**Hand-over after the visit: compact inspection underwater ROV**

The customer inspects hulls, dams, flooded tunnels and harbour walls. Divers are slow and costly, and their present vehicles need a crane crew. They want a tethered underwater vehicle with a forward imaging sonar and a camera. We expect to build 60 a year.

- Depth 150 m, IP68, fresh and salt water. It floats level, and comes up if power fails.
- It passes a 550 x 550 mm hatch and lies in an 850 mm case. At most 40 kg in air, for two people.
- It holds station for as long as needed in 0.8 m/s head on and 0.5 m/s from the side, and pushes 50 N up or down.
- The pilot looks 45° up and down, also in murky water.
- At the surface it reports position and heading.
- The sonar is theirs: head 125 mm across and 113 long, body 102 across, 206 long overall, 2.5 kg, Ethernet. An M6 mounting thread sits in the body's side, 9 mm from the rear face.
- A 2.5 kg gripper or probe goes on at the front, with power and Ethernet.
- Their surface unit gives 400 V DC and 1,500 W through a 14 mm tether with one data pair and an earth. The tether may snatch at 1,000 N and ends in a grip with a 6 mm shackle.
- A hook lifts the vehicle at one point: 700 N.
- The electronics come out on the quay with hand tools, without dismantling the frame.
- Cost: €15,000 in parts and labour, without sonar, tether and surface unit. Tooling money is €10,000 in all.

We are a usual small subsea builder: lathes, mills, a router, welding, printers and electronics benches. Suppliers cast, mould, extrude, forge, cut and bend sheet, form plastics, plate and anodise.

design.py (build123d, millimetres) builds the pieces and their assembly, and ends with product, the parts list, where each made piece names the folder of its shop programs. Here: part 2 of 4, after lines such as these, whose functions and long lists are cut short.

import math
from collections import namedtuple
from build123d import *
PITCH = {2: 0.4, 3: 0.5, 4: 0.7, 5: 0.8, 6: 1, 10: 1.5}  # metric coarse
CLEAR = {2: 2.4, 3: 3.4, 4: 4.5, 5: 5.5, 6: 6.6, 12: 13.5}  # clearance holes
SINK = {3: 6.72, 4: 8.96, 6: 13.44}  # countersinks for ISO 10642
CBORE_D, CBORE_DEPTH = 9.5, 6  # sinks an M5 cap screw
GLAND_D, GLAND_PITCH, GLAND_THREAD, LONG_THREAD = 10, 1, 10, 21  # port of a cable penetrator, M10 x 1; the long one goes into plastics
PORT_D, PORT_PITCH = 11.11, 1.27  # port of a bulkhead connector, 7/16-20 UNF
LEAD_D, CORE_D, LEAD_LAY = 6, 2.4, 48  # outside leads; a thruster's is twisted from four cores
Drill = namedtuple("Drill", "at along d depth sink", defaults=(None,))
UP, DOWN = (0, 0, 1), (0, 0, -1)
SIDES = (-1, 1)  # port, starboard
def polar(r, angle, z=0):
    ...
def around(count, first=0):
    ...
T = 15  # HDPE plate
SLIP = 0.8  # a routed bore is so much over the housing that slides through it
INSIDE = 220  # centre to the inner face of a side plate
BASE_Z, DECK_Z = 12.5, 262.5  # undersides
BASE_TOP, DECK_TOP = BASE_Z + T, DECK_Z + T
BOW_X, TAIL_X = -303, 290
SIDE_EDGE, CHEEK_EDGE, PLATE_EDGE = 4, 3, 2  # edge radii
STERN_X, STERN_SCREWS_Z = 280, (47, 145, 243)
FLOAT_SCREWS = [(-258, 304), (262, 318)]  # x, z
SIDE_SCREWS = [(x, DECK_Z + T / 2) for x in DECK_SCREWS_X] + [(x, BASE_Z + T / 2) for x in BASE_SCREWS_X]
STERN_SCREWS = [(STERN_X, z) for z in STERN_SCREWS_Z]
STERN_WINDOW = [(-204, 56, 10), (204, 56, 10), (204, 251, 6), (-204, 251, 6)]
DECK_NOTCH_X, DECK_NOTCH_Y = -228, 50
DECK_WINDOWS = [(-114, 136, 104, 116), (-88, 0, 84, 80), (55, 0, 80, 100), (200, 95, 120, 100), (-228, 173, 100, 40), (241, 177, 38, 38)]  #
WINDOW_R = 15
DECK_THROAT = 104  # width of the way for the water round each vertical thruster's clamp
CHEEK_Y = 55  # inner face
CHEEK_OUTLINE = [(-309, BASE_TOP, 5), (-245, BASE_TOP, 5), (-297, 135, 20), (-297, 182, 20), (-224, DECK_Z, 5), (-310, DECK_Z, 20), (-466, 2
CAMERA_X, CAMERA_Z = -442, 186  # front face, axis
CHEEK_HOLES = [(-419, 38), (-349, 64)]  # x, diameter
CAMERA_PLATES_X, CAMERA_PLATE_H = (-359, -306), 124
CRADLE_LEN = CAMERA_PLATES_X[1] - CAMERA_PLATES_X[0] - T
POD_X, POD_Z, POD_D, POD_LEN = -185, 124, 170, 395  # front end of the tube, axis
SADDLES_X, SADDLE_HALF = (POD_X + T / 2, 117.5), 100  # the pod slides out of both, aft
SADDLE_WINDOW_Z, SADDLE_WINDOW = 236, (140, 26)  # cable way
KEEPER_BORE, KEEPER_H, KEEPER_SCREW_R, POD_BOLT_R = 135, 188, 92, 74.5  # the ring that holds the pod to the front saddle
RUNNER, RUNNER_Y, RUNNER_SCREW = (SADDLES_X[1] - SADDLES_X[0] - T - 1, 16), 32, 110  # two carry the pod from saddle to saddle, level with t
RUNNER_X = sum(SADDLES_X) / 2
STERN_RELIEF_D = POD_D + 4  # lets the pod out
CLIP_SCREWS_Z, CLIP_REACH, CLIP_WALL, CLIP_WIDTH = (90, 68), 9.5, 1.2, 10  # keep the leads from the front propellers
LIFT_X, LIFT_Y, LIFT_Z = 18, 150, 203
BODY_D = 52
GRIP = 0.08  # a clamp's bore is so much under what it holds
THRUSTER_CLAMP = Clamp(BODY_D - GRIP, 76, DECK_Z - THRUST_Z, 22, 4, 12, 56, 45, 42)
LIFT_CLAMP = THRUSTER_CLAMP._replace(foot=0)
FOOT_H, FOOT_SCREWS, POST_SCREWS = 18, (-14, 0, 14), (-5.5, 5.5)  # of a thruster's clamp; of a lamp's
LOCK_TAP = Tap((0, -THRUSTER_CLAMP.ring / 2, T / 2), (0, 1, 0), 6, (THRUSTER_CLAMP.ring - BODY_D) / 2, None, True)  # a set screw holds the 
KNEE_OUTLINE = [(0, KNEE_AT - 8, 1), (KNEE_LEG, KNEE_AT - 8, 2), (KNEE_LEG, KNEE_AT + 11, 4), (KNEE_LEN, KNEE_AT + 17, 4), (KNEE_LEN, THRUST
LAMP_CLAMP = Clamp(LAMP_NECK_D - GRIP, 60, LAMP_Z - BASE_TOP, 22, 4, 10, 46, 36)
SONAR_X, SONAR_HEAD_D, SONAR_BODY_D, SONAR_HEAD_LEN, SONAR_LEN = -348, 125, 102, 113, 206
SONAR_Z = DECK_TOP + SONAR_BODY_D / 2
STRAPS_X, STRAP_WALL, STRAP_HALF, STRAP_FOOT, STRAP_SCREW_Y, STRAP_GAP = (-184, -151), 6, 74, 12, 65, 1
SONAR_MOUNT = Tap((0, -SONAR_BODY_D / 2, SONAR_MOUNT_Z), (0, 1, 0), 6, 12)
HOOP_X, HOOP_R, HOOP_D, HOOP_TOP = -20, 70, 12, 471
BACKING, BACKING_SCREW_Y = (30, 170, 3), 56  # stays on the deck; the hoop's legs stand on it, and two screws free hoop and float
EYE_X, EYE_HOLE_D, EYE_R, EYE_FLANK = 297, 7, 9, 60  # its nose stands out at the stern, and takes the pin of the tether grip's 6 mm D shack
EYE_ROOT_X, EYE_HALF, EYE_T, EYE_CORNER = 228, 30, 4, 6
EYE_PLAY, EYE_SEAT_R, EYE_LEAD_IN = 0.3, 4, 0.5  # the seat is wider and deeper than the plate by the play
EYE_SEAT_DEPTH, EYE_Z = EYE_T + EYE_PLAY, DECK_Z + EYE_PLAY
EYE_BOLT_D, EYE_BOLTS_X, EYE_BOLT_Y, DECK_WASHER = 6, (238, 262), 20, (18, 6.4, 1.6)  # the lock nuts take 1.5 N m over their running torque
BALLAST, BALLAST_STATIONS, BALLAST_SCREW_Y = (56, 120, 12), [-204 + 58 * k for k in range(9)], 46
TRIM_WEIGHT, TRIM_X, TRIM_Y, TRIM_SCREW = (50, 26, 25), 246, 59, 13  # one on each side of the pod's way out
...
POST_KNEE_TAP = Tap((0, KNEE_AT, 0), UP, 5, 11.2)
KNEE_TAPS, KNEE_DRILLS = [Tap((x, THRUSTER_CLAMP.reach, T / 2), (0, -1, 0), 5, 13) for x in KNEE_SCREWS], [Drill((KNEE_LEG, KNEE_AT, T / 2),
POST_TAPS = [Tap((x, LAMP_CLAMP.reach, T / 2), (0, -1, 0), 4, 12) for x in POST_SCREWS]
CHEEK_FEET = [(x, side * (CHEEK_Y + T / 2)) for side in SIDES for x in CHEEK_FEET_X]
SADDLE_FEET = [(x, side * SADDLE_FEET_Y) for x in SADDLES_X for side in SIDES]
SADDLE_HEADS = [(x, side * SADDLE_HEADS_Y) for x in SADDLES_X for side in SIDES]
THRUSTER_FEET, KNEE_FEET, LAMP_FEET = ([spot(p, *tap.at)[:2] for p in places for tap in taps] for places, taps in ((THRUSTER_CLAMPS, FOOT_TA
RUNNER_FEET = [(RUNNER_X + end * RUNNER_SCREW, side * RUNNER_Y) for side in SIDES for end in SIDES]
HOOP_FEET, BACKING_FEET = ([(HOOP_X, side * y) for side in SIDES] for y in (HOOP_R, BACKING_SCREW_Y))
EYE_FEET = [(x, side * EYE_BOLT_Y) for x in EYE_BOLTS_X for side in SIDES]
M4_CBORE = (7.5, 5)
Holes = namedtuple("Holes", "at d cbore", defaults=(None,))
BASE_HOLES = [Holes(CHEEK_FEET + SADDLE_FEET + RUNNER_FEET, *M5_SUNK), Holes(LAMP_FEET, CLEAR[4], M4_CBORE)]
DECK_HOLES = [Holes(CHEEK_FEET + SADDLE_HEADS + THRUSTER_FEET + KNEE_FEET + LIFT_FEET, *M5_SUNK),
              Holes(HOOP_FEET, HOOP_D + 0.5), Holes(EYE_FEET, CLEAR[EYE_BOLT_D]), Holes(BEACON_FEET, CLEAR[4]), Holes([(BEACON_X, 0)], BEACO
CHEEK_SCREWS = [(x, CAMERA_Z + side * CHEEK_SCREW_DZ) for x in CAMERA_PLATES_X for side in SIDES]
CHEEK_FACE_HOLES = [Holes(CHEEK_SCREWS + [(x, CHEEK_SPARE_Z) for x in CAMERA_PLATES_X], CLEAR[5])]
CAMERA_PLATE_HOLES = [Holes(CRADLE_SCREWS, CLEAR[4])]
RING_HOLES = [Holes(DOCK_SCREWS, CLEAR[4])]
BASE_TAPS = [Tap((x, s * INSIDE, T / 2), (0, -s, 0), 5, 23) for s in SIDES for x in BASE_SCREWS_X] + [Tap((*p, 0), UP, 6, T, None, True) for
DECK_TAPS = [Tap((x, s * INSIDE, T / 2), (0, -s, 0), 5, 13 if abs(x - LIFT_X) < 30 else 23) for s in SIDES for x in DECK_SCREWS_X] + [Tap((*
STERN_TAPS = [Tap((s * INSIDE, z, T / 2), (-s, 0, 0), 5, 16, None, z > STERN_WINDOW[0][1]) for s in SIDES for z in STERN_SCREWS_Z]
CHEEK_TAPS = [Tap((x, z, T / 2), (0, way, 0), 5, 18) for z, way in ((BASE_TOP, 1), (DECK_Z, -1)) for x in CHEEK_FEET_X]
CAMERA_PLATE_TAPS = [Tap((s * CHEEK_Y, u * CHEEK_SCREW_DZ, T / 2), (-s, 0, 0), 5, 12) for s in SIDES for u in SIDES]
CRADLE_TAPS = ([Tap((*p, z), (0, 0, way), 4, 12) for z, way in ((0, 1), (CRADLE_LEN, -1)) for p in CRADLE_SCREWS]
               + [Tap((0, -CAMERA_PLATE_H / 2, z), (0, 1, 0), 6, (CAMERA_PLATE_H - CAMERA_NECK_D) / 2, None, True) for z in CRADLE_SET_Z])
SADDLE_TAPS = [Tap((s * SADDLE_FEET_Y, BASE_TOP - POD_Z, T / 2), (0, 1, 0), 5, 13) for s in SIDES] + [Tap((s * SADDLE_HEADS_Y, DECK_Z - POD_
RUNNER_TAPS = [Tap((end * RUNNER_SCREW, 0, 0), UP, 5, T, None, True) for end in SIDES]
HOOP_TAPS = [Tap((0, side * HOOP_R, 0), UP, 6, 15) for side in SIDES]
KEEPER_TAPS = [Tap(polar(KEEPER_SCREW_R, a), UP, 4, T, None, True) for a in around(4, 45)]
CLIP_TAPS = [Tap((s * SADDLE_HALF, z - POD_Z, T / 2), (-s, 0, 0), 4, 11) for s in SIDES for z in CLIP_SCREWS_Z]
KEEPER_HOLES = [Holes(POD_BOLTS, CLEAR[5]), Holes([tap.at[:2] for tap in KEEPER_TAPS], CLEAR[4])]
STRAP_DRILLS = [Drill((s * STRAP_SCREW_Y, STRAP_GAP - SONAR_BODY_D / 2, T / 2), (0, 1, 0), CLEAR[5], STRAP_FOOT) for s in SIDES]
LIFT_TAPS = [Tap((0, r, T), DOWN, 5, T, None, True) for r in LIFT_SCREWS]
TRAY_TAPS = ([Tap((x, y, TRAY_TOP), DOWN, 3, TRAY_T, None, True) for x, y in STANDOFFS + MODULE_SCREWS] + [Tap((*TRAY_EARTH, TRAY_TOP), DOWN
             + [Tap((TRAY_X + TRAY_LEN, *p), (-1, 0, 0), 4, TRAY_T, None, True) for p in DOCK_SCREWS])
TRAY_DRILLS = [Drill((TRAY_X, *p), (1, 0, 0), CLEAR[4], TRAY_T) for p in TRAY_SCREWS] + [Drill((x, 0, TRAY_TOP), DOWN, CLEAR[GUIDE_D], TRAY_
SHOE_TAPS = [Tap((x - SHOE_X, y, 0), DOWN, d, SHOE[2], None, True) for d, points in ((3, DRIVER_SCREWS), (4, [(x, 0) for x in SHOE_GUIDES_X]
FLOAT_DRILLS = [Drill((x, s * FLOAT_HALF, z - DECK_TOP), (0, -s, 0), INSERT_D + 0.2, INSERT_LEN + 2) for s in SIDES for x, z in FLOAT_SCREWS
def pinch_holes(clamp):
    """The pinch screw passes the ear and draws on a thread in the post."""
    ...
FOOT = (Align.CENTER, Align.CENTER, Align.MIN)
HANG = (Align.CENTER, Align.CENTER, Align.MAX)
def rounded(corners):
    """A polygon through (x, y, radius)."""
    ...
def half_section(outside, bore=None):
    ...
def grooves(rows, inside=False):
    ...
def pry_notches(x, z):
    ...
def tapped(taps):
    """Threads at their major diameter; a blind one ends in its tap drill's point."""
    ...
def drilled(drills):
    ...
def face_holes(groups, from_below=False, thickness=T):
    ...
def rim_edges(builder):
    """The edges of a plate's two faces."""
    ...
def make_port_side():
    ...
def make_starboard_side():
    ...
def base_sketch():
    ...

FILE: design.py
def make_base():
    with BuildPart() as plate:
        extrude(base_sketch(), T)
        fillet(rim_edges(plate), PLATE_EDGE)
        face_holes(BASE_HOLES, from_below=True)
        tapped(BASE_TAPS)
    return plate.part


def deck_sketch():
    half = [(TAIL_X, INSIDE, 4), (BOW_X, INSIDE, 4), (BOW_X, DECK_NOTCH_Y, 4), (DECK_NOTCH_X, DECK_NOTCH_Y, 10)]
    with BuildSketch() as sketch:
        add(rounded(half + [(x, -y, r) for x, y, r in half[::-1]]))
        with Locations(*[(LIFT_X, side * LIFT_Y) for side in SIDES]):
            SlotOverall(FLOAT_NEST_D, DECK_THROAT, mode=Mode.SUBTRACT)
        for x, y, length, width in DECK_WINDOWS:
            with Locations(*{(x, side * y) for side in SIDES}):
                RectangleRounded(length, width, WINDOW_R, mode=Mode.SUBTRACT)
    return sketch.sketch


def eye_seat_sketch(r=EYE_SEAT_R):
    """The tether eye's seat, which runs out through the deck's tail."""
    front, back, half = EYE_ROOT_X - EYE_PLAY, EYE_X, EYE_HALF + EYE_PLAY
    return rounded([(front, -half, r), (back, -half, 0), (back, half, 0), (front, half, r)])


def make_deck():
    with BuildPart() as plate:
        extrude(deck_sketch(), T)
        fillet(rim_edges(plate), PLATE_EDGE)
        extrude(eye_seat_sketch(), EYE_SEAT_DEPTH, mode=Mode.SUBTRACT)
        with BuildSketch():
            add(eye_seat_sketch())
            offset(amount=EYE_LEAD_IN, kind=Kind.INTERSECTION)
        extrude(amount=EYE_LEAD_IN, taper=45, mode=Mode.SUBTRACT)
        face_holes(DECK_HOLES)
        tapped(DECK_TAPS)
    return plate.part


def stern_sketch():
    with BuildSketch() as sketch:
        add(rounded([(-INSIDE, BASE_TOP, 4), (INSIDE, BASE_TOP, 4), (INSIDE, DECK_Z, 4), (-INSIDE, DECK_Z, 4)]))
        with BuildSketch(mode=Mode.SUBTRACT) as window:
            add(rounded(STERN_WINDOW))
            with Locations((0, POD_Z)):
                Circle(STERN_RELIEF_D / 2)
            fillet(window.vertices().filter_by(lambda v: 1 < abs(v.X) < STERN_RELIEF_D / 2), 10)
    return sketch.sketch


def make_stern_frame():
    with BuildPart() as plate:
        extrude(stern_sketch(), T)
        fillet(rim_edges(plate), PLATE_EDGE)
        tapped(STERN_TAPS)
    return plate.part


def cheek_sketch():
    with BuildSketch() as sketch:
        add(rounded(CHEEK_OUTLINE))
        for x, d in CHEEK_HOLES:
            with Locations((x, CAMERA_Z + 1)):
                Circle(d / 2, mode=Mode.SUBTRACT)
    return sketch.sketch


def make_cheek():
    with BuildPart() as plate:
        extrude(cheek_sketch(), T)
        fillet(rim_edges(plate), CHEEK_EDGE)
        face_holes(CHEEK_FACE_HOLES)
        tapped(CHEEK_TAPS)
    return plate.part


def camera_plate_sketch():
    with BuildSketch() as sketch:
        RectangleRounded(2 * CHEEK_Y, CAMERA_PLATE_H, 3)
        Circle((CAMERA_NECK_D + SLIP) / 2, mode=Mode.SUBTRACT)
    return sketch.sketch


def make_camera_plate():
    with BuildPart() as plate:
        extrude(camera_plate_sketch(), T)
        fillet(rim_edges(plate), PLATE_EDGE)
        face_holes(CAMERA_PLATE_HOLES)
        tapped(CAMERA_PLATE_TAPS)
    return plate.part


def cradle_sketch():
    with BuildSketch() as sketch:
        with Locations((0, -CAMERA_PLATE_H / 4)):
            RectangleRounded(2 * CHEEK_Y - 2, CAMERA_PLATE_H / 2, 2)
        Circle((CAMERA_NECK_D + SLIP) / 2, mode=Mode.SUBTRACT)
    return sketch.sketch


def make_camera_cradle():
    with BuildPart() as cradle:
        extrude(cradle_sketch(), CRADLE_LEN)
        tapped(CRADLE_TAPS)
    return cradle.part


def saddle_sketch():
    with BuildSketch() as sketch:
        with Locations((0, (BASE_TOP + DECK_Z) / 2 - POD_Z)):
            RectangleRounded(2 * SADDLE_HALF, DECK_Z - BASE_TOP, 4)
        Circle((POD_D + SLIP) / 2, mode=Mode.SUBTRACT)
        with Locations((0, SADDLE_WINDOW_Z - POD_Z)):
            SlotOverall(*SADDLE_WINDOW, mode=Mode.SUBTRACT)
    return sketch.sketch


def make_pod_saddle():
    with BuildPart() as plate:
        extrude(saddle_sketch(), T)
        fillet(rim_edges(plate), PLATE_EDGE)
        tapped(SADDLE_TAPS + KEEPER_TAPS + CLIP_TAPS)
    return plate.part


def runner_sketch():
    with BuildSketch() as sketch:
        RectangleRounded(*RUNNER, 3)
    return sketch.sketch


def make_pod_runner():
    with BuildPart() as runner:
        extrude(runner_sketch(), T)
        fillet(rim_edges(runner), PLATE_EDGE)
        tapped(RUNNER_TAPS)
    return runner.part


def keeper_sketch():
    with BuildSketch() as sketch:
        Circle(SADDLE_HALF)
        Rectangle(3 * SADDLE_HALF, KEEPER_H, mode=Mode.INTERSECT)
        fillet(sketch.vertices().filter_by(lambda v: abs(v.Y) > 1), 20)
        Circle(KEEPER_BORE / 2, mode=Mode.SUBTRACT)
    return sketch.sketch


def make_pod_keeper():
    with BuildPart() as plate:
        extrude(keeper_sketch(), T)
        fillet(rim_edges(plate), PLATE_EDGE)
        with Locations((0, 0, T)):
            Cylinder((POD_D + SLIP) / 2, POD_CAP_FLANGE, align=HANG, mode=Mode.SUBTRACT)  # seats the pod's front cap
        face_holes(KEEPER_HOLES)
    return plate.part


def clamp_sketch(clamp):
    """Ring, post and ear, before the slit parts the last two."""
    half, ear = clamp.post / 2, clamp.post / 2 + clamp.slit + clamp.ear
    low = clamp.reach - FOOT_H
    end = [(half, low, 6), (clamp.foot / 2, low, 3), (clamp.foot / 2, clamp.reach, 3)] if clamp.foot else [(half, clamp.reach, 3)]
    with BuildSketch() as sketch:
        Circle(clamp.ring / 2)
        add(rounded([(-half, 0, 0), (ear, 0, 0), (ear, clamp.ear_top, 3), (half, clamp.ear_top, clamp.slit), *end, *[(-x, y, r) for x, y, r in end[::-1]]]))
        roots = [(x, math.sqrt((clamp.ring / 2) ** 2 - x * x), 0) for x in (-half, ear)]
        fillet([sketch.vertices().sort_by_distance(p)[0] for p in roots], 6)
        Circle(clamp.bore / 2, mode=Mode.SUBTRACT)
    return sketch.sketch


def clamp_blank(clamp):
    with BuildPart() as plate:
        extrude(clamp_sketch(clamp), T)
        fillet(rim_edges(plate), PLATE_EDGE)
        taps, drills = pinch_holes(clamp)
        tapped(taps)
        with Locations((clamp.post / 2, 0, 0)):
            Box(clamp.slit, clamp.ear_top + clamp.slit, T, align=Align.MIN, mode=Mode.SUBTRACT)
        drilled(drills)
    return plate.part


def make_thruster_clamp():
    with BuildPart() as plate:
        add(clamp_blank(THRUSTER_CLAMP))
        tapped(FOOT_TAPS + [LOCK_TAP, POST_KNEE_TAP])
    return plate.part


def make_starboard_thruster_clamp():
    with BuildPart() as plate:
        add(make_thruster_clamp())
        mirror(about=Plane.XY.offset(T / 2), mode=Mode.REPLACE)
    return plate.part


def knee_sketch():
    with BuildSketch() as sketch:
        add(rounded(KNEE_OUTLINE))
    return sketch.sketch


def make_thruster_knee():
    with BuildPart() as knee:
        extrude(knee_sketch(), T)
        tapped(KNEE_TAPS)
        drilled(KNEE_DRILLS)
    return knee.part


def make_lift_clamp():
    with BuildPart() as plate:
        add(clamp_blank(LIFT_CLAMP))
        tapped(LIFT_TAPS + [LOCK_TAP])
    return plate.part


def make_lamp_clamp():
    with BuildPart() as plate:
        add(clamp_blank(LAMP_CLAMP))
        tapped(POST_TAPS)
    return plate.part


def strap_sketch():
    r, low = SONAR_BODY_D / 2, STRAP_GAP - SONAR_BODY_D / 2
    half = [(STRAP_HALF, low, 2), (STRAP_HALF, low + STRAP_FOOT, 2), (r + STRAP_WALL, low + STRAP_FOOT, 4), (r + STRAP_WALL, 0, 0)]
    with BuildSketch() as sketch:
        add(rounded(half + [(-x, y, e) for x, y, e in half[::-1]]))
        with BuildSketch():
            Circle(r + STRAP_WALL)
            split(bisect_by=Plane.XZ, keep=Keep.BOTTOM)
        Circle(r - GRIP / 2, mode=Mode.SUBTRACT)
        Rectangle(2 * r - GRIP, r, align=(Align.CENTER, Align.MAX), mode=Mode.SUBTRACT)
    return sketch.sketch


def make_sonar_strap():
    with BuildPart() as strap:
        extrude(strap_sketch(), T)
        drilled(STRAP_DRILLS)
    return strap.part


def backing_sketch():
    with BuildSketch() as sketch:
        RectangleRounded(*BACKING[:2], 6)
        for y, screw in ((HOOP_R, 6), (BACKING_SCREW_Y, 5)):
            with Locations(*[(0, side * y) for side in SIDES]):
                Circle(CLEAR[screw] / 2, mode=Mode.SUBTRACT)
    return sketch.sketch


def make_backing_plate():
    with BuildPart() as plate:
        extrude(backing_sketch(), BACKING[2])
    return plate.part


def eye_sketch():
    flank = math.radians(EYE_FLANK)
    point = EYE_X + EYE_R / math.sin(flank)
    half = [(point - EYE_HALF / math.tan(flank), EYE_HALF, EYE_CORNER), (EYE_ROOT_X, EYE_HALF, EYE_CORNER)]
    with BuildSketch() as sketch:
        add(rounded([(point, 0, EYE_R)] + half + [(x, -y, r) for x, y, r in half[::-1]]))
        with Locations((EYE_X, 0)):
            Circle(EYE_HOLE_D / 2, mode=Mode.SUBTRACT)
        with Locations(*EYE_FEET):
            Circle(CLEAR[EYE_BOLT_D] / 2, mode=Mode.SUBTRACT)
    return sketch.sketch


def make_tether_eye():
    with BuildPart() as plate:
        extrude(eye_sketch(), EYE_T)
    return plate.part


BALLAST_DRILLS = [Drill((0, side * BALLAST_SCREW_Y, 0), UP, CLEAR[6], BALLAST[2], SINK[6]) for side in SIDES]


def ballast_sketch():
    with BuildSketch() as sketch:
        RectangleRounded(*BALLAST[:2], 6)
    return sketch.sketch


def make_ballast_plate():
    with BuildPart() as plate:
        extrude(ballast_sketch(), BALLAST[2])
        drilled(BALLAST_DRILLS)
    return plate.part


HOOP_LEG, HOOP_LEAD_IN = HOOP_TOP - HOOP_R - DECK_Z, 0.5


def make_hoop():
    with BuildPart() as hoop:
        with BuildLine(Plane.YZ):
            Line((-HOOP_R, 0), (-HOOP_R, HOOP_LEG))
            ThreePointArc((-HOOP_R, HOOP_LEG), (0, HOOP_LEG + HOOP_R), (HOOP_R, HOOP_LEG))
            Line((HOOP_R, HOOP_LEG), (HOOP_R, 0))
        with BuildSketch():
            with Locations((0, -HOOP_R)):
                Circle(HOOP_D / 2)
        sweep()
        chamfer(hoop.edges().group_by(Axis.Z)[0], HOOP_LEAD_IN)
        tapped(HOOP_TAPS)
    return hoop.part


# ================================================================ float: z runs up from the deck
def float_section(x, half, top, r):
    return Plane.YZ.offset(x) * rounded([(-half, 0, 0), (half, 0, 0), (half, top - DECK_TOP, r), (-half, top - DECK_TOP, r)])


def float_nose():
    with BuildPart() as nose:
        loft([float_section(*row) for row in FLOAT_ROWS])
    return nose.part


def float_skin():
    with BuildPart() as skin:
        with Locations((FLOAT_BOW_X, 0, 0)):
            Box(FLOAT_TAIL_X - FLOAT_BOW_X, 2 * FLOAT_HALF, FLOAT_H, align=(Align.MIN, Align.CENTER, Align.MIN))
        fillet(skin.edges().filter_by(lambda edge: edge.center().Z > 1 and edge.center().X > FLOAT_BOW_X + 1), FLOAT_EDGE)
        add(float_nose())
    return skin.part


def float_room_sketch():
    with BuildSketch() as sketch:
        add(rounded(FLOAT_ROOM + [(x, -y, r) for x, y, r in FLOAT_ROOM[::-1]]))
        with Locations(*[(LIFT_X, side * LIFT_Y) for side in SIDES]):
            Circle(FLOAT_COLUMN_R, mode=Mode.SUBTRACT)
        fillet(sketch.vertices().filter_by(lambda v: abs(v.X - LIFT_X) < FLOAT_COLUMN_R), 12)
    return sketch.sketch


def float_notch_sketch(end=FLOAT_NOTCH_X, r=FLOAT_NOTCH_R):
    return rounded([(BOW_X - 20, -FLOAT_NOTCH_HALF, 0), (end, -FLOAT_NOTCH_HALF, r), (end, FLOAT_NOTCH_HALF, r), (BOW_X - 20, FLOAT_NOTCH_HALF, 0)])


def float_arch():
    """The room round the sonar's head."""
    with BuildPart() as arch:
        with BuildSketch(Plane.YZ.offset(FLOAT_ARCH_X)):
            with Locations((0, SONAR_Z - DECK_TOP)):
                Circle(FLOAT_ARCH_R)
                Rectangle(2 * FLOAT_ARCH_R, SONAR_HEAD_D, align=(Align.CENTER, Align.MAX))
        extrude(amount=BOW_X - FLOAT_ARCH_X - 1)
        fillet(arch.faces().sort_by(Axis.X)[-1].edges().sort_by(Axis.Z)[1:], FLOAT_ARCH_END_R)
    return arch.part


def make_float():
    with BuildPart() as block:
        add(float_skin())
        extrude(float_room_sketch(), FLOAT_ROOF_Z - DECK_TOP, mode=Mode.SUBTRACT)
        with Locations((FLOAT_WAIST_X[0], 0)):
            Box(FLOAT_WAIST_X[1] - FLOAT_WAIST_X[0], 2 * INSIDE, FLOAT_WAIST_Z - DECK_TOP, align=(Align.MIN, Align.CENTER, Align.MIN), mode=Mode.SUBTRACT)
        extrude(float_notch_sketch(), FLOAT_H + 1, mode=Mode.SUBTRACT)
        extrude(float_notch_sketch(FLOAT_TUNNEL_X, FLOAT_TUNNEL_R), FLOAT_TUNNEL_Z - DECK_TOP, mode=Mode.SUBTRACT)
        add(float_arch(), mode=Mode.SUBTRACT)
        with Locations(*[(LIFT_X, side * LIFT_Y) for side in SIDES]):
            Cylinder(FLOAT_DUCT_D / 2, FLOAT_H + 1, align=FOOT, mode=Mode.SUBTRACT)
            Cylinder(FLOAT_NEST_D / 2, FLOAT_NEST_Z - DECK_TOP, align=FOOT, mode=Mode.SUBTRACT)
        with Locations((BEACON_X, 0)):
            Cylinder(BEACON_D / 2 + 0.5, FLOAT_H + 1, align=FOOT, mode=Mode.SUBTRACT)
        with Locations(*HOOP_FEET):
            Cylinder(CLEAR[HOOP_D] / 2, FLOAT_H + 1, align=FOOT, mode=Mode.SUBTRACT)
        drilled(FLOAT_DRILLS)
    return block.part


def make_float_insert():
    with BuildPart() as insert:
        revolve(half_section(INSERT_OUTSIDE), Axis.Z)
        grooves(INSERT_GROOVES)
        tapped(INSERT_TAPS)
    return insert.part

# ================================================================ thruster
def make_thruster_housing():
    with BuildPart() as housing:
        revolve(half_section(HOUSING_OUTSIDE, HOUSING_BORE + HOUSING_SEAL_BORE), Axis.Z)
        grooves(HOUSING_GROOVES, inside=True)
        tapped(HOUSING_TAPS)
    return housing.part


def socket_sketch(more=0):
    """The outline of the motor's socket, larger by more."""
    with BuildSketch() as sketch:
        with Locations((MOTOR_SOCKET_R, 0)):
            SlotOverall(MOTOR_SOCKET[1] + more, MOTOR_SOCKET[0] + more, rotation=90)
    return sketch.sketch


def make_thruster_cap():
    with BuildPart() as cap:
        revolve(half_section(CAP_OUTSIDE, CAP_BORE), Axis.Z)
        grooves(CAP_GROOVES)
        drilled(CAP_DRILLS)
        tapped(CAP_TAPS)
        extrude(Pos(0, 0, CAP_END) * socket_sketch(SOCKET_PLAY), -MOTOR_SOCKET[2], mode=Mode.SUBTRACT)
    return cap.part


def make_compensator_piston():
    with BuildPart() as piston:
        revolve(half_section(PISTON_OUTSIDE, PISTON_DISH), Axis.Z)
        grooves(PISTON_GROOVES)
        tapped(PISTON_TAPS)
    return piston.part


def make_thruster_shaft():
    with BuildPart() as shaft:
        revolve(half_section(SHAFT_TAIL + SHAFT_NOSE), Axis.Z)
        grooves(SHAFT_GROOVES)
        tapped(SHAFT_TAPS)
        drilled(SHAFT_DRILLS)
    return shaft.part


def make_duct():
    def drafted(d, way, *levels):
        """A wall that leans away from the mould's parting."""
        return [(d + way * 2 * abs(z - DUCT_PARTING) * math.tan(math.radians(DUCT_DRAFT)), z) for z in levels]

    ring, cup = (DUCT_Z, DUCT_PARTING, DUCT_Z + DUCT_LEN), NOSE_Z + 0.3
    with BuildPart() as duct:
        revolve(half_section(drafted(DUCT_D, -1, *ring), drafted(DUCT_BORE, 1, *ring)), Axis.Z)
        lips = duct.edges().filter_by(GeomType.CIRCLE).group_by(Axis.Z)
        fillet(lips[0] + lips[-1], DUCT_LIP)
        revolve(half_section([*drafted(BODY_D, -1, cup, DUCT_PARTING), (NOSE_D + 2, DUCT_HUB_END)],
                             [(NOSE_D + 0.6, cup, 0.6), (NOSE_D + 0.3, NOSE_END), (14, NOSE_END), (14.4, DUCT_HUB_END)]), Axis.Z)
        for angle in around(SPOKES):
            with BuildSketch(Plane.YZ.rotated((0, 0, angle)).offset(NOSE_D / 2 + 1)):
                with Locations((0, DUCT_PARTING)):
                    Ellipse(SPOKE[0] / 2, SPOKE[1] / 2)
            extrude(amount=(DUCT_BORE - NOSE_D) / 2)
        drilled([Drill(polar(DUCT_SCREW_R, a, DUCT_HUB_END), DOWN, CLEAR[3], 4, SINK[3]) for a in around(3, 60)])
    return duct.part


def make_right_propeller():
    with BuildPart(mode=Mode.PRIVATE) as blade:
        for r, chord, thickness in BLADE_ROWS:
            with BuildSketch(Plane.YZ.offset(r)):
                with Locations((0, BLADE_Z)):
                    Ellipse(chord / 2, thickness / 2, rotation=math.degrees(math.atan(PROP_PITCH / (2 * math.pi * r))))
        loft()
        Cylinder(PROP_D / 2, PROP_END, align=FOOT, mode=Mode.INTERSECT)
    with BuildPart() as propeller:
        revolve(half_section([(PROP_HUB[0], PROP_Z), (PROP_HUB[1], PROP_END, 0, -60)]), Axis.Z)
        with PolarLocations(0, BLADES, start_angle=60):
            add(blade.part)
        with Locations((0, 0, PROP_Z)):
            Cylinder(STUB_D / 2 + 0.12, SHAFT_END - PROP_Z, align=FOOT, mode=Mode.SUBTRACT)
            Cylinder(CLEAR[4] / 2, PROP_END - PROP_Z, align=FOOT, mode=Mode.SUBTRACT)
            Box(PIN_LEN + 1, PIN_D + 0.3, PIN_Z - PROP_Z + PIN_D / 2 + 0.5, align=FOOT, mode=Mode.SUBTRACT)  # takes the drive pin
    return propeller.part


def make_left_propeller():
    with BuildPart() as propeller:
        add(make_right_propeller())
        mirror(about=Plane.XZ, mode=Mode.REPLACE)
    return propeller.part


# ================================================================ pod
def make_pod_tube():
    with BuildPart() as tube:
        revolve(half_section(POD_TUBE_OUTSIDE, POD_LAND + POD_FAR_LAND), Axis.Z)
        drilled(POD_TUBE_DRILLS)
    return tube.part


def make_pod_front_cap():
    with BuildPart() as cap:
        revolve(half_section(POD_CAP_OUTSIDE, POD_CAP_BORE), Axis.Z)
        grooves(POD_GROOVES)
        pry_notches(*POD_PRY)
        tapped(FRONT_CAP_TAPS)
    return cap.part


def make_pod_rear_cap():
    with BuildPart() as cap:
        revolve(half_section(POD_CAP_OUTSIDE, POD_CAP_BORE), Axis.Z)
        grooves(POD_GROOVES)
        pry_notches(*POD_PRY)
        tapped(REAR_CAP_TAPS)
    return cap.part


def tray_plan(front, rear):
    """The tray seen from above, longer by so much at its ends."""
    x0, x1 = TRAY_X, TRAY_X + TRAY_LEN
    half = [(x1 + rear, TRAY_NECK, 0), (x1 - 12, TRAY_NECK, 0), (x1 - 12, TRAY_HALF, 3), (x0 + TRAY_NECK_LEN, TRAY_HALF, 3), (x0 + TRAY_NECK_LEN, TRAY_NECK, 3), (x0 - front, TRAY_NECK, 0)]
    return rounded(half + [(x, -y, r) for x, y, r in half[::-1]])


def make_tray():  # the rear flange stands up, out of the way of the front screws
    x0, x1, under, r = TRAY_X, TRAY_X + TRAY_LEN, TRAY_TOP - TRAY_T, TRAY_BEND_R
    low, high = TRAY_TOP - TRAY_DROP, under + TRAY_RISE
    section = rounded([(x0, low, 0), (x0, TRAY_TOP, r + TRAY_T), (x1 - TRAY_T, TRAY_TOP, r), (x1 - TRAY_T, high, 0), (x1, high, 0),
                       (x1, under, r + TRAY_T), (x0 + TRAY_T, under, r), (x0 + TRAY_T, low, 0)])
    with BuildPart() as tray:
        extrude(Plane.XZ * section, TRAY_HALF + 1, both=True)
        extrude(tray_plan(1, 1), POD_D / 2, both=True, mode=Mode.INTERSECT)
        tapped(TRAY_TAPS)
        drilled(TRAY_DRILLS)
    return tray.part


def make_heat_shoe():  # its origin is the middle of its flat face
    with BuildPart() as shoe:
        with BuildSketch(Plane.YZ):
            with Locations((0, -SHOE_TOP)):
                Circle(POD_BORE / 2)
            Rectangle(SHOE[1], 2 * SHOE[2], align=(Align.CENTER, Align.MAX), mode=Mode.INTERSECT)
        extrude(amount=SHOE[0] / 2, both=True)
        tapped(SHOE_TAPS)
    return shoe.part


def ring_sketch():
    with BuildSketch() as sketch:
        Circle(RING_D / 2)
        with BuildSketch(mode=Mode.SUBTRACT) as window:
            Circle(RING_D / 2 - RING_RIM)
            with Locations((0, DOCK_Y)):
                Rectangle(RING_D, DOCK[1], mode=Mode.SUBTRACT)
            fillet(window.vertices().filter_by(lambda v: v.Y > 1), 5)
    return sketch.sketch


def make_tray_ring():
    with BuildPart() as ring:
        extrude(ring_sketch(), RING_T)
        face_holes(RING_HOLES, thickness=RING_T)
    return ring.part


def bare_board(size, holes):
    with BuildPart() as board:
        with BuildSketch():
            Rectangle(*size[:2])
            with Locations(*holes):
                Circle(1.6, mode=Mode.SUBTRACT)
        extrude(amount=size[2])
    return board.part


def make_power_board():
    return bare_board(POWER_BOARD, POWER_HOLES)


def make_controller_board():
    return bare_board(CONTROL_BOARD, CONTROL_HOLES)


# ================================================================ camera
def make_camera_tube():
    with BuildPart() as tube:
        revolve(half_section(CAMERA_OUTSIDE, CAMERA_RECESS + CAMERA_ROOM), Axis.Z)
        grooves(CAMERA_SEAM)
        grooves(CAMERA_GROOVES, inside=True)
        tapped(CAMERA_TAPS)
        drilled(CAMERA_DRILLS)
    return tube.part


def make_camera_bezel():
    with BuildPart() as bezel:
        revolve(half_section(BEZEL_OUTSIDE, BEZEL_BORE), Axis.Z)
        face_holes([Holes([tap.at[:2] for tap in CAMERA_TAPS], CLEAR[3], BEZEL_SINK)], from_below=True, thickness=BEZEL_T)
    return bezel.part


def make_camera_window():
    with BuildPart() as window:
        revolve(half_section(WINDOW_OUTSIDE), Axis.Z)
    return window.part


def make_camera_cap():
    with BuildPart() as cap:
        revolve(half_section(CAMERA_CAP_OUTSIDE, CAMERA_CAP_BORE), Axis.Z)
        grooves(CAMERA_CAP_GROOVES)
        pry_notches(*CAMERA_PRY)
        tapped(CAMERA_CAP_TAPS)
    return cap.part


SERVO_SCREWS_Z = [SERVO_MIDDLE_Z + side * SERVO_HOLES / 2 for side in SIDES]
ENCODER_SCREWS_Z = [ENCODER_Z + side * ENCODER_SCREW for side in SIDES]
BUSH = (3, 4.5, 5, 7.5, 0.75)  # bore, outside, length, flange, flange thickness
PILOT = 1.7  # for a 2.2 tapping screw
# Pin, bush and the servo's spline are bonded with epoxy where they stand, which lines them up.
PIVOT_SEATS = [Drill((side * TILT_HALF, 0, 0), (-side, 0, 0), d + PRINT_PLAY, TILT_HALF - EYE_BODY / 2) for side, d in zip(SIDES, (BUSH[0], SERVO_SPLINE))]


def make_tilt_chassis():
    with BuildPart() as chassis:
        with BuildSketch(Plane.XY.offset(CHASSIS_FOOT_Z)):
            Circle(28)
            Circle(6, mode=Mode.SUBTRACT)
            with Locations(*CHASSIS_SCREWS):
                Circle(CLEAR[3] / 2, mode=Mode.SUBTRACT)
        extrude(amount=-CHASSIS_T)
        for x, thickness, tip in ((IDLE_ARM_X - CHASSIS_T, CHASSIS_T, TILT_Z - 7), (SERVO_ARM_X, SERVO_ARM_T, SERVO_SCREWS_Z[0] - 3.5)):
            extrude(Plane.YZ.offset(x) * rounded([(-CHASSIS_HALF, tip, 4), (CHASSIS_HALF, tip, 4), (CHASSIS_HALF, CHASSIS_FOOT_Z, 0), (-CHASSIS_HALF, CHASSIS_FOOT_Z, 0)]), thickness)
        with BuildSketch(Plane.XY.offset(CHASSIS_WEB_Z)):
            with Locations(((IDLE_ARM_X + SERVO_ARM_X) / 2, 0)):
                Rectangle(SERVO_ARM_X - IDLE_ARM_X, 2 * CHASSIS_HALF)
            Circle(5, mode=Mode.SUBTRACT)
        extrude(amount=CHASSIS_T)
        with BuildSketch(Plane.YZ.offset(SERVO_ARM_X)):
            with Locations((0, SERVO_MIDDLE_Z)):
                Rectangle(SERVO_W + 0.5, SERVO_LEN + 0.5)
            with Locations(*[(0, z) for z in SERVO_SCREWS_Z]):
                Circle(PILOT / 2)
        extrude(amount=SERVO_ARM_T, mode=Mode.SUBTRACT)
        with BuildSketch(Plane.YZ.offset(IDLE_ARM_X)):
            with Locations((0, TILT_Z)):
                Circle((BUSH[1] + PRINT_PLAY) / 2)
            with Locations(*[(0, z) for z in ENCODER_SCREWS_Z]):
                Circle(PILOT / 2)
        extrude(amount=-CHASSIS_T, mode=Mode.SUBTRACT)
    return chassis.part


def make_tilt_cradle():  # its origin is the pivot
    inner = EYE_BODY / 2 + PRINT_PLAY
    with BuildPart() as cradle:
        with BuildSketch(Plane.YZ):
            with BuildLine():
                Polyline((6, 0), (EYE_BODY / 2, EYE_BACK), (EYE_BODY / 2, EYE_BACK + TILT_WALL), (-EYE_BODY / 2, EYE_BACK + TILT_WALL), (-EYE_BODY / 2, EYE_BACK), (-6, 0))
                ThreePointArc((-6, 0), (0, -6), (6, 0))
            make_face()
        extrude(amount=TILT_HALF, both=True)
        with Locations((0, 0, EYE_BACK)):
            Box(2 * inner, 2 * EYE_BODY, 2 * EYE_BODY, align=HANG, mode=Mode.SUBTRACT)
            with Locations(*[(0, side * EYE_SCREW_Y) for side in SIDES]):
                Cylinder(CLEAR[2] / 2, TILT_WALL, align=FOOT, mode=Mode.SUBTRACT)
            Cylinder(2.5, TILT_WALL, align=FOOT, mode=Mode.SUBTRACT)
        drilled(PIVOT_SEATS)
    return cradle.part


# ================================================================ lamp and beacon
def make_lamp_body():
    with BuildPart() as body:
        revolve(half_section(LAMP_OUTSIDE), Axis.Z)
        for room in (LAMP_REFLECTOR[:-1], LAMP_ROOM[1:]):
            revolve(half_section([(d, z, 0, *more[1:]) for d, z, *more in room]), Axis.Z, mode=Mode.SUBTRACT)
        grooves(LAMP_GROOVES + LAMP_RELIEF, inside=True)
        tapped(LAMP_TAPS)
        drilled(LAMP_DRILLS)
    return body.part


def make_lamp_bezel():
    with BuildPart() as bezel:
        revolve(half_section(LAMP_BEZEL_OUTSIDE, LAMP_BEZEL_BORE), Axis.Z)
        grooves(LAMP_BEZEL_RELIEF, inside=True)
    return bezel.part


def make_lamp_cap():
    with BuildPart() as cap:
        revolve(half_section(LAMP_CAP_OUTSIDE), Axis.Z)
        grooves(LAMP_CAP_RELIEF + LAMP_CAP_GROOVES)
        drilled(LAMP_CAP_DRILLS)
        tapped(LAMP_CAP_TAPS)
    return cap.part


def make_beacon_base():
    with BuildPart() as base:
        revolve(half_section(BEACON_OUTSIDE), Axis.Z)
        grooves(BEACON_GROOVES)
        drilled(BEACON_DRILLS)
        tapped(BEACON_TAPS)
    return base.part


def make_beacon_dome():
    with BuildPart() as dome:
        revolve(half_section(DOME_OUTSIDE, DOME_BORE), Axis.Z)
        tapped(DOME_TAPS)
    return dome.part


# ================================================================ bought parts
def screw_body(d, length, head, key, top):
    with BuildPart() as screw:
        revolve(half_section([(d, -length, 0.12 * d), *head]), Axis.Z)
        with BuildSketch(Plane.XY.offset(top)):
            RegularPolygon(key / 2, 6, major_radius=False)
        extrude(amount=-0.45 * d, mode=Mode.SUBTRACT)
    return screw.part


def make_cap_screw(d, length):  # ISO 4762
    head, key = {2: (3.8, 1.5), 3: (5.5, 2.5), 4: (7, 3), 5: (8.5, 4), 6: (10, 5)}[d]
    return screw_body(d, length, [(d, 0), (head, 0), (head, d, d / 10)], key, d)


def make_button_screw(d, length):  # ISO 7380
    head, key, high = {3: (5.7, 2, 1.65), 4: (7.6, 2.5, 2.2), 5: (9.5, 3, 2.75)}[d]
    return screw_body(d, length, [(d, 0), (head, 0), (head, 0.15 * high), (1.25 * key, high, 0, -0.62 * head)], key, high)


def make_sunk_screw(d, length):  # ISO 10642
    return screw_body(d, length, [(d, (d - SINK[d]) / 2), (SINK[d], 0)], {3: 2, 4: 2.5, 6: 4}[d], 0)


NYLON_TIP, NYLON_TIP_OUT = (3, 3), 1.6  # of an M6 set screw: diameter and length


def make_set_screw(length):
    """M6, without its nylon tip; length counts the tip."""
    with BuildPart() as screw:
        add(screw_body(6, length - NYLON_TIP_OUT, [(6, 0, 0.6)], 3, 0))
        with Locations((0, 0, -length)):
            add(make_nylon_tip(), mode=Mode.SUBTRACT)
    return screw.part


def make_nylon_tip():
    with BuildPart() as tip:
        revolve(half_section([(NYLON_TIP[0], 0, 0.25), NYLON_TIP]), Axis.Z)
    return tip.part


def make_shoulder_screw():
    return screw_body(4, GUIDE_THREAD, [(4, 0), (GUIDE_D, 0), (GUIDE_D, GUIDE_LEN), (9, GUIDE_LEN), (9, GUIDE_LEN + 4, 0.4)], 2.5, GUIDE_LEN + 4)


def make_tapping_screw(d, length):
    with BuildPart() as screw:
        revolve(half_section([(0.4, -length), (d, 0.8 * d - length), (d, 0), (1.9 * d, 0), (1.9 * d, 0.48 * d), (1.27 * d, 0.83 * d)]), Axis.Z)
    return screw.part


def make_ring(outside, bore, width):
    with BuildPart() as ring:
        Cylinder(outside / 2, width, align=FOOT)
        Cylinder(bore / 2, width, align=FOOT, mode=Mode.SUBTRACT)
    return ring.part


def make_spring(outside, wire, length):
    return make_ring(outside, outside - 2 * wire, length)


def make_nose_bearing_outer():  # 608, with its shields set back from the faces
    with BuildPart() as ring:
        revolve(half_section([(22, 0), (22, 7)], [(18, 0), (18, 0.4), (12.7, 0.4), (12.7, 6.6), (18, 6.6), (18, 7)]), Axis.Z)
    return ring.part


def make_bore_circlip():  # DIN 472 22 x 1
    r, width, lug, gap, hole = HOUSING_GROOVES[0][0] / 2, 2.5, 4.2, 5.1, 2
    with BuildPart() as clip:
        with BuildSketch():
            Circle(r)
            with Locations((0, -0.2 * width)):
                Circle(r - 0.8 * width, mode=Mode.SUBTRACT)
            with BuildSketch():
                Circle(r)
                Circle(r - lug, mode=Mode.SUBTRACT)
                Rectangle(gap + 4 * hole, r, align=(Align.CENTER, Align.MAX), mode=Mode.INTERSECT)
            Rectangle(gap, 2 * r, align=(Align.CENTER, Align.MAX), mode=Mode.SUBTRACT)
            with PolarLocations(r - lug / 2, 2, 241, 116):
                Circle(hole / 2, mode=Mode.SUBTRACT)
        extrude(amount=1)
    return clip.part


def make_shaft_circlip():  # DIN 471 8 x 0.8
    r, width, lug, gap, hole = SHAFT_GROOVES[0][0] / 2, 1.5, 3.2, 1.8, 1.2
    with BuildPart() as clip:
        with BuildSketch():
            Circle(r + lug)
            Rectangle(gap + 4 * hole, 2 * r, align=(Align.CENTER, Align.MAX), mode=Mode.INTERSECT)
            with Locations((0, 0.2 * width)):
                Circle(r + 0.8 * width)
            Circle(r, mode=Mode.SUBTRACT)
            Rectangle(gap, 2 * r, align=(Align.CENTER, Align.MAX), mode=Mode.SUBTRACT)
            with PolarLocations(r + lug - hole, 2, 249, 84):
                Circle(hole / 2, mode=Mode.SUBTRACT)
        extrude(amount=0.8)
    return clip.part


def make_pin(d, length):  # ISO 2338
    with BuildPart() as pin:
        revolve(half_section([(d, 0, 0.3), (d, length, 0.3)]), Axis.Z)
    return pin.part


def make_o_ring(bore, cord):
    with BuildPart() as ring:
        Torus((bore + cord) / 2, cord / 2)
    return ring.part


def make_lock_nut():  # ISO 7040 M6
    flats, high, collar = 10, 5.2, 1.8
    with BuildPart() as nut:
        with BuildSketch():
            RegularPolygon(flats / 2, 6, major_radius=False)
        extrude(amount=high)
        revolve(half_section([(11.7, 0, 0.8), (11.7, high, 0.8)]), Axis.Z, mode=Mode.INTERSECT)
        with Locations((0, 0, high)):
            Cone(4.7, 4, collar, align=FOOT)
        Cylinder(EYE_BOLT_D / 2, high + collar, align=FOOT, mode=Mode.SUBTRACT)
    return nut.part


def port_fitting(d, thread, key, hexagon, body, bore=0):
    """A fitting that seals on a face at z = 0, with its thread toward -z."""
    with BuildPart() as fitting:
        revolve(half_section([(d, -thread, 0.7), (d, 0), (key - 1, 0), (key - 1, hexagon), *body]), Axis.Z)
        with BuildSketch():
            RegularPolygon(key / 2, 6, major_radius=False)
        extrude(amount=hexagon)
        if bore:
            Hole(bore / 2)
    return fitting.part


GLAND_LEN, PLUG_LEN, CAMERA_SCALE, TETHER_SCALE = 19, 48, 1.2, 1.4


def make_penetrator(thread=GLAND_THREAD):
    return port_fitting(GLAND_D, thread, 13, 5, [(10, 5), (10, 8), (13, 8, 0.5), (13, 16), (9, GLAND_LEN)], LEAD_D + 0.2)


def make_bulkhead(d=PORT_D, k=1):
    return port_fitting(d, POD_CAP_T, 16 * k, 8 * k, [(14 * k, 8 * k), (14 * k, 18 * k), (11 * k, 18 * k), (11 * k, 24 * k, 1)])


def make_plug(k=1):
    """Rubber plug in its locking sleeve."""
    with BuildPart() as plug:
        revolve(half_section([(20 * k, 9 * k, 0.5), (20 * k, 32 * k, 1.5), (15 * k, 32 * k), (15 * k, 38 * k), (11 * k, PLUG_LEN * k)],
                             [(14 * k, 9 * k), (14 * k, 19 * k), (11 * k, 19 * k), (11 * k, 24 * k), (0, 24 * k)]), Axis.Z)
    return plug.part

def make_cable_clip():
    """A P-clip; its screw stands at the origin, and the lead runs along y."""
    r = LEAD_D / 2 + CLIP_WALL
    with BuildPart() as clip:
        with BuildSketch(Plane.XZ):
            with Locations((CLIP_REACH, 0)):
                Rectangle(CLIP_REACH + CLIP_WIDTH / 2, 2 * CLIP_WALL, align=(Align.MAX, Align.MIN))
            with Locations((CLIP_REACH, r)):
                Circle(r)
                Circle(LEAD_D / 2, mode=Mode.SUBTRACT)
        extrude(amount=CLIP_WIDTH / 2, both=True)
        Hole(CLEAR[4] / 2)
    return clip.part


def make_vent_plug():
    return port_fitting(PORT_D, 11, 16, 6, [(12, 6), (12, 9, 1)])


def make_depth_sensor():
    return port_fitting(PORT_D, POD_CAP_T, 16, 7, [(13, 7), (13, 14, 1)])


def make_sealing_screw():
    return screw_body(4, 6, [(4, 0), (7, 0), (7, 1), (4, 2.2)], 2.5, 2.2)


def make_standoff():
    d, stud, flats = 3, 6, 5.5
    with BuildPart() as standoff:
        Cylinder(0.59 * flats, STANDOFF_H, align=FOOT)
        chamfer(standoff.edges().filter_by(GeomType.CIRCLE), 0.08 * flats)
        with BuildSketch():
            RegularPolygon(flats / 2, 6, major_radius=False, rotation=30)
        extrude(amount=STANDOFF_H, mode=Mode.INTERSECT)
        with Locations((0, 0, STANDOFF_H)):
            Cylinder(d / 2, stud, align=HANG, mode=Mode.SUBTRACT)
        Cylinder(d / 2 - 0.65 * PITCH[d], 1.5 * PITCH[d], align=HANG)  # undercut
        with Locations((0, 0, -1.5 * PITCH[d])):
            Cylinder(d / 2, stud - 1.5 * PITCH[d], align=HANG)
        chamfer(standoff.edges().group_by(Axis.Z)[0], 0.6 * PITCH[d])
    return standoff.part


def make_unit(size, screws, clearance):
    """A cased electronic unit, standing on z = 0, with holes for its screws."""
    with BuildPart() as unit:
        with BuildSketch():
            RectangleRounded(*size[:2], 2)
            for screw in screws:
                with Locations(screw):
                    Circle(clearance / 2, mode=Mode.SUBTRACT)
        extrude(amount=size[2])
    return unit.part


def dock_half(length, ears):
    with BuildPart() as half:
        add(make_unit((*DOCK, length), [], 0))
        add(make_unit((2 * DOCK_SCREW + 10, DOCK[1], ears), [(side * DOCK_SCREW, 0) for side in SIDES], CLEAR[4]))
    return half.part


def make_dock_plug():
    with BuildPart() as plug:
        add(dock_half(*DOCK_PLUG))
        with Locations((0, 0, DOCK_PLUG[0])):
            add(make_unit(DOCK_NOSE, [], 0))
        chamfer(plug.edges().group_by(Axis.Z)[-1], 1.5)
    return plug.part


def make_dock_socket():
    with BuildPart() as socket:
        add(dock_half(*DOCK_SOCKET))
        with BuildSketch(Plane.XY.offset(DOCK_SOCKET[0])):
            RectangleRounded(DOCK_NOSE[0] + 0.6, DOCK_NOSE[1] + 0.6, 2)
        extrude(amount=-DOCK_NOSE[2], mode=Mode.SUBTRACT)
        chamfer(socket.faces().sort_by(Axis.Z)[-1].inner_wires()[0].edges(), 1)
    return socket.part


def make_antenna():
    with BuildPart() as antenna:
        Cylinder(ANTENNA[0] / 2, ANTENNA[1], align=FOOT)
        with Locations((0, 0, ANTENNA[1])):
            Box(25, 25, 5, align=FOOT)
            with Locations(*[(side * ANTENNA_SCREW, 0) for side in SIDES]):
                Hole(CLEAR[3] / 2)
    return antenna.part


def make_led():
    with BuildPart() as led:
        add(make_unit(LED, [(side * LED_SCREW, 0) for side in SIDES], CLEAR[2]))
        Cylinder(5, LED[2] + 1, align=FOOT)
    return led.part


def make_lamp_glass():
    with BuildPart() as glass:
        revolve(half_section([(GLASS_D, 0, 0.5), (GLASS_D, GLASS_T, 0.8)]), Axis.Z)
    return glass.part


def make_trim_weight():
    with BuildPart() as weight:
        Box(*TRIM_WEIGHT, align=FOOT)
        fillet(weight.edges().filter_by(lambda edge: edge.center().Z > 0), 5)
        drilled([Drill((end * TRIM_SCREW, 0, TRIM_WEIGHT[2]), DOWN, CLEAR[6], TRIM_WEIGHT[2], SINK[6]) for end in SIDES])
    return weight.part


def make_anode():
    with BuildPart() as anode:
        revolve(half_section([(36, 0), (32, 10)], [(CLEAR[4], 0), (CLEAR[4], 10)]), Axis.Z)
    return anode.part


def make_sonar():
    with BuildPart() as sonar:
        revolve(half_section([(0, 0), (86, 3, 0, -320), (SONAR_HEAD_D, 50, 0, -68), (SONAR_HEAD_D, SONAR_HEAD_LEN, 3), (SONAR_BODY_D, SONAR_HEAD_LEN), (SONAR_BODY_D, SONAR_LEN, 2)],
                             [(0, SONAR_LEN - POD_CAP_T), (PORT_D, SONAR_LEN - POD_CAP_T), (PORT_D, SONAR_LEN)]), Axis.Z)
        tapped([SONAR_MOUNT])
    return sonar.part


STATOR_BORE, AIR_GAP, END_TURNS, SLOTS, POLES = 25.5, 0.4, 3.6, 12, 14


def make_stator_stack():
    with BuildPart() as stack:
        add(make_ring(STATOR_D, STATOR_BORE, STATOR_LEN))
        with PolarLocations(STATOR_BORE / 2, SLOTS):
            Box(2.4, 1.2, STATOR_LEN, align=FOOT, mode=Mode.SUBTRACT)
    return stack.part


def make_stator_windings():
    with BuildPart() as windings:
        for z0, z1 in ((-END_TURNS, 0), (STATOR_LEN, STATOR_LEN + END_TURNS)):
            revolve(half_section([(STATOR_D - 3, z0, 1), (STATOR_D - 3, z1, 1)], [(STATOR_BORE + 2.6, z0), (STATOR_BORE + 2.6, z1)]), Axis.Z)
        extrude(Pos(0, 0, -END_TURNS) * socket_sketch(), -1)  # the plug, potted with the end turns
        extrude(Pos(0, 0, -END_TURNS) * socket_sketch(-2), -6)
    return windings.part


def make_motor_socket():
    with BuildPart() as socket:
        extrude(socket_sketch(), -MOTOR_SOCKET[2])
        extrude(socket_sketch(-1.8), -5, mode=Mode.SUBTRACT)
    return socket.part


def make_motor_rotor():
    r = STATOR_BORE / 2 - AIR_GAP
    with BuildPart() as rotor:
        with Locations((0, 0, -2)):
            add(make_ring(2 * r, ROTOR_BORE, STATOR_LEN + 4))
            with PolarLocations(r, POLES):
                Box(4, 0.5, STATOR_LEN + 4, align=FOOT, mode=Mode.SUBTRACT)
    return rotor.part


def make_lip_seal():
    """8 x 22 x 7; the open side is toward +z."""
    section = [(10.5, 0), (11, 0.7), (11, 6.3), (10.5, 7), (9.3, 7), (9, 6.6), (9, 2), (6.1, 2), (5.8, 2.9), (6.5, 5.6), (6.1, 6.6), (5.6, 6.6), (3.97, 5), (5.4, 2), (5.5, 0)]
    with BuildPart() as seal:
        with BuildSketch(Plane.XZ):
            Polygon(*section, align=None)
        revolve(axis=Axis.Z)
    return seal.part


def make_servo_case():
    middle = SERVO_AXIS - SERVO_LEN / 2
    with BuildPart() as case:
        with Locations((middle, 0, -SERVO_DOWN)):
            Box(SERVO_LEN, SERVO_W, SERVO_UP + SERVO_DOWN, align=FOOT)
        with Locations((middle, 0, 0)):
            add(make_unit((SERVO_EARS, SERVO_W, SERVO_EAR_T), [(side * SERVO_HOLES / 2, 0) for side in SIDES], 2.3))
        with Locations((0, 0, SERVO_UP)):
            Cylinder(5.8, SERVO_COLLAR, align=FOOT)
        with Locations((0, 0, SERVO_UP + SERVO_COLLAR)):
            Hole(SERVO_SPLINE / 2 + 0.03, 2)
    return case.part


def make_servo_output():
    with BuildPart() as output:
        with Locations((0, 0, SERVO_UP + SERVO_COLLAR - 2)):
            Cylinder(SERVO_SPLINE / 2, 5, align=FOOT)
        with Locations((0, 0, SERVO_UP + SERVO_COLLAR + 0.4)):
            with PolarLocations(SERVO_SPLINE / 2, 21):
                Box(0.5, 0.3, 2.6, align=FOOT, mode=Mode.SUBTRACT)
    return output.part


def make_bush():
    bore, outside, length, flange, lip = BUSH
    with BuildPart() as bush:
        with Locations((0, 0, lip)):
            Cylinder(outside / 2, length, align=HANG)
        chamfer(bush.edges().filter_by(GeomType.CIRCLE).sort_by(Axis.Z)[0], 0.5, 0.5 * math.tan(math.radians(30)), reference=bush.faces().filter_by(GeomType.CYLINDER)[0])
        Cylinder(flange / 2, lip, align=FOOT)
        Cylinder(bore / 2, 3 * length, mode=Mode.SUBTRACT)
        rims = bush.edges().filter_by(GeomType.CIRCLE).group_by(Axis.Z)[-1].sort_by(SortBy.RADIUS)
        chamfer(rims[0], 0.3 * lip)
        fillet(rims[-1], 0.2 * lip)
    return bush.part


def make_camera_module():
    with BuildPart() as module:
        with Locations((0, 0, EYE_BACK)):
            Box(EYE_BODY, EYE_BODY, 14, align=HANG)
            Cylinder(7, 23, align=HANG)
            with Locations(*[(0, side * EYE_SCREW_Y) for side in SIDES]):
                Hole(1, 5)
        with Locations((0, 0, EYE_BACK - 23)):
            Cone(6, 3, 1.5, align=FOOT, mode=Mode.SUBTRACT)
    return module.part


# ================================================================ assembly
def at_holes(place, holes, grip=0):
    """Screws whose heads bear grip outside the mouths of these holes."""
    return [place * facing(Vector(h.at) - Vector(h.along) * grip, -Vector(h.along)) for h in holes]


def on_each(places, *inner):
    return [place * step for place in places for step in inner]


def up_at(points, z):
    return [Pos(x, y, z) for x, y in points]


def down_at(points, z):
    return [Pos(x, y, z) * FLIP for x, y in points]


def groove_middle(row):
    return Pos(0, 0, row[1] + row[2] / 2)


if __name__ == "__main__":
    SUNK = T - CBORE_DEPTH  # plate left under a sunk M5 head
    M4_SUNK = T - M4_CBORE[1]
    pod, tray = aft(POD_X, POD_Z), Pos(0, 0, POD_Z)
    front_cap, rear_cap = aft(POD_FACE_X, POD_Z), aft(POD_TAIL_X, POD_Z) * FLIP
    saddles = [aft(x - T / 2, POD_Z) for x in SADDLES_X]
    clips = [saddles[0] * facing(tap.at, -Vector(tap.along), (0, 1, 0)) for tap in CLIP_TAPS]
    tray_top = POD_Z + TRAY_TOP
    board_z = tray_top + STANDOFF_H
    camera = aft(CAMERA_X, CAMERA_Z)
    camera_cap = camera * Pos(0, 0, CAMERA_END + CAMERA_CAP_FLANGE) * FLIP
    tilt = camera * Pos(0, 0, TILT_Z)
    servo = tilt * facing((SERVO_X, 0, 0), (-1, 0, 0), DOWN)
    encoder = camera * facing((IDLE_ARM_X - CHASSIS_T, 0, ENCODER_Z), (-1, 0, 0), UP)
    sonar, beacon = aft(SONAR_X, SONAR_Z), Pos(BEACON_X, 0, DECK_TOP)
    cradle = aft(CAMERA_PLATES_X[0] + T / 2, CAMERA_Z)
    front_ports = {key: front_cap * Pos(*p) * FLIP for key, p in FRONT_PORTS.items()}
    thruster_sockets, lamp_sockets, data_sockets = ([front_ports[key] for key in keys] for keys in (THRUSTER_PORTS, LAMP_PORTS, DATA_PORTS))
    camera_socket, beacon_socket, sonar_socket = front_ports[CAMERA_PORT], rear_cap * Pos(*BEACON_PORT) * FLIP, sonar * Pos(0, 0, SONAR_LEN)
    tether_socket, shoe = rear_cap * Pos(*TETHER_PORT) * FLIP, Pos(SHOE_X, 0, POD_Z + SHOE_TOP)
    earths = [rear_cap * Pos(*EARTH_STUD, POD_CAP_T), Pos(*TRAY_EARTH, tray_top), Pos(*SHOE_EARTH, POD_Z + SHOE_TOP)]
    guides = up_at([(x, 0) for x in SHOE_GUIDES_X], POD_Z + SHOE_TOP)
    driver_z = POD_Z + SHOE_TOP + DRIVER[2]
    dock_socket, dock_plug = aft(TRAY_X + TRAY_LEN + RING_T, POD_Z + DOCK_Y), rear_cap * Pos(0, DOCK_Y, POD_CAP_T)
    glands = on_each(THRUSTER_CAPS, Pos(GLAND_R, 0) * FLIP) + [camera_cap * FLIP] + on_each(LAMPS, Pos(0, 0, LAMP_CAP_END)) + [beacon * FLIP]
    side_screws = [facing((x, s * (INSIDE + SUNK), z), (0, s, 0)) for s in SIDES for x, z in SIDE_SCREWS if (abs(x - LIFT_X) >= 30 or z < DECK_Z)]
    short_screws = [facing((x, s * (INSIDE + SUNK), z), (0, s, 0)) for s in SIDES for x, z in STERN_SCREWS + [p for p in SIDE_SCREWS if abs(p[0] - LIFT_X) < 30 and p[1] > DECK_Z]]
    float_screws = [facing((x, s * (INSIDE + T), z), (0, s, 0)) for s in SIDES for x, z in FLOAT_SCREWS]
    inserts = [facing((x, s * INSIDE, z), (0, -s, 0)) for s in SIDES for x, z in FLOAT_SCREWS]  # they stand proud of the foam, and bear on the sides
    clamps = [(p, THRUSTER_CLAMP) for p in THRUSTER_CLAMPS + LIFT_CLAMPS] + [(p, LAMP_CLAMP) for p in LAMP_CLAMPS]
    pinch_screws = [at_holes(p, pinch_holes(clamp)[1])[0] for p, clamp in clamps]
    lock_screws = [at_holes(p, [LOCK_TAP])[0] for p in THRUSTER_CLAMPS + LIFT_CLAMPS]
    camera_locks = at_holes(cradle, CRADLE_TAPS[4:])
    CAMERA_LOCK_LEN, THRUSTER_LOCK_LEN = 16, 12
    RIGHT_HANDED, LEFT_HANDED = (0, 3, 4), (1, 2, 5)

    def placed(piece, places):
        return [place * piece for place in places]

    assembly = Compound(children=[
        Pos(0, 0, BASE_Z) * make_base(),  # Base-1
        Pos(0, 0, DECK_Z) * make_deck(),  # Deck-1
        lengthwise(-INSIDE) * make_port_side(),  # Port side-1
        lengthwise(INSIDE + T) * make_starboard_side(),  # Starboard side-1
        aft(STERN_X - T / 2, 0) * make_stern_frame(),  # Stern frame-1
        *placed(make_cap_screw(5, 30), side_screws),  # Side screw
        *placed(make_cap_screw(5, 20), short_screws),  # Short side screw
        *placed(make_cheek(), [lengthwise(-CHEEK_Y), lengthwise(CHEEK_Y + T)]),  # Cheek
        *placed(make_camera_plate(), [aft(x - T / 2, CAMERA_Z) for x in CAMERA_PLATES_X]),  # Camera plate
        *placed(make_button_screw(5, 25), [facing((x, s * (CHEEK_Y + T), z), (0, s, 0)) for s in SIDES for x, z in CHEEK_SCREWS]),  # Cheek screw
        cradle * make_camera_cradle(),  # Camera cradle-1
        *placed(make_button_screw(4, 25), at_holes(cradle, CRADLE_TAPS[:4], T)),  # Cradle screw
        *placed(make_set_screw(CAMERA_LOCK_LEN), camera_locks),  # Camera lock screw
        *placed(make_nylon_tip(), on_each(camera_locks, Pos(0, 0, -CAMERA_LOCK_LEN))),  # Camera lock tip
        *placed(make_cap_screw(5, 25), down_at(CHEEK_FEET, BASE_TOP - SUNK)),  # Cheek foot screw
        *placed(make_pod_saddle(), saddles),  # Pod saddle
        *placed(make_pod_runner(), up_at([(RUNNER_X, s * RUNNER_Y) for s in SIDES], BASE_TOP)),  # Pod runner
        *placed(make_cap_screw(5, 20), down_at(RUNNER_FEET, BASE_TOP - SUNK)),  # Runner screw
        aft(POD_X - T, POD_Z) * make_pod_keeper(),  # Pod keeper-1
        *placed(make_cap_screw(4, 25), at_holes(saddles[0], KEEPER_TAPS, T)),  # Keeper screw
        *placed(make_cable_clip(), clips),  # Cable clip
        *placed(make_cap_screw(4, 12), on_each(clips, Pos(0, 0, 2 * CLIP_WALL))),  # Clip screw
        *placed(make_cap_screw(5, 20), down_at(SADDLE_FEET, BASE_TOP - SUNK)),  # Saddle screw
        *placed(make_cap_screw(5, 25), up_at(CHEEK_FEET + SADDLE_HEADS, DECK_Z + SUNK)),  # Deck screw
        *placed(make_thruster_clamp(), THRUSTER_CLAMPS[::2]),  # Thruster clamp
        *placed(make_starboard_thruster_clamp(), THRUSTER_CLAMPS[1::2]),  # Starboard thruster clamp
        *placed(make_thruster_knee(), KNEES),  # Thruster knee
        *placed(make_ring(10, 5.3, 1), [at_holes(knee, KNEE_DRILLS)[0] for knee in KNEES]),  # Knee washer
        *placed(make_cap_screw(5, 25), [at_holes(knee, KNEE_DRILLS, 1)[0] for knee in KNEES]),  # Knee screw
        *placed(make_lift_clamp(), LIFT_CLAMPS),  # Lift clamp
        *placed(make_lamp_clamp(), LAMP_CLAMPS),  # Lamp clamp
        *placed(make_cap_screw(4, 30), pinch_screws),  # Pinch screw
        *placed(make_set_screw(THRUSTER_LOCK_LEN), lock_screws),  # Thruster lock screw
        *placed(make_nylon_tip(), on_each(lock_screws, Pos(0, 0, -THRUSTER_LOCK_LEN))),  # Thruster lock tip
        *placed(make_cap_screw(5, 20), up_at(THRUSTER_FEET + KNEE_FEET, DECK_Z + SUNK)),  # Post screw
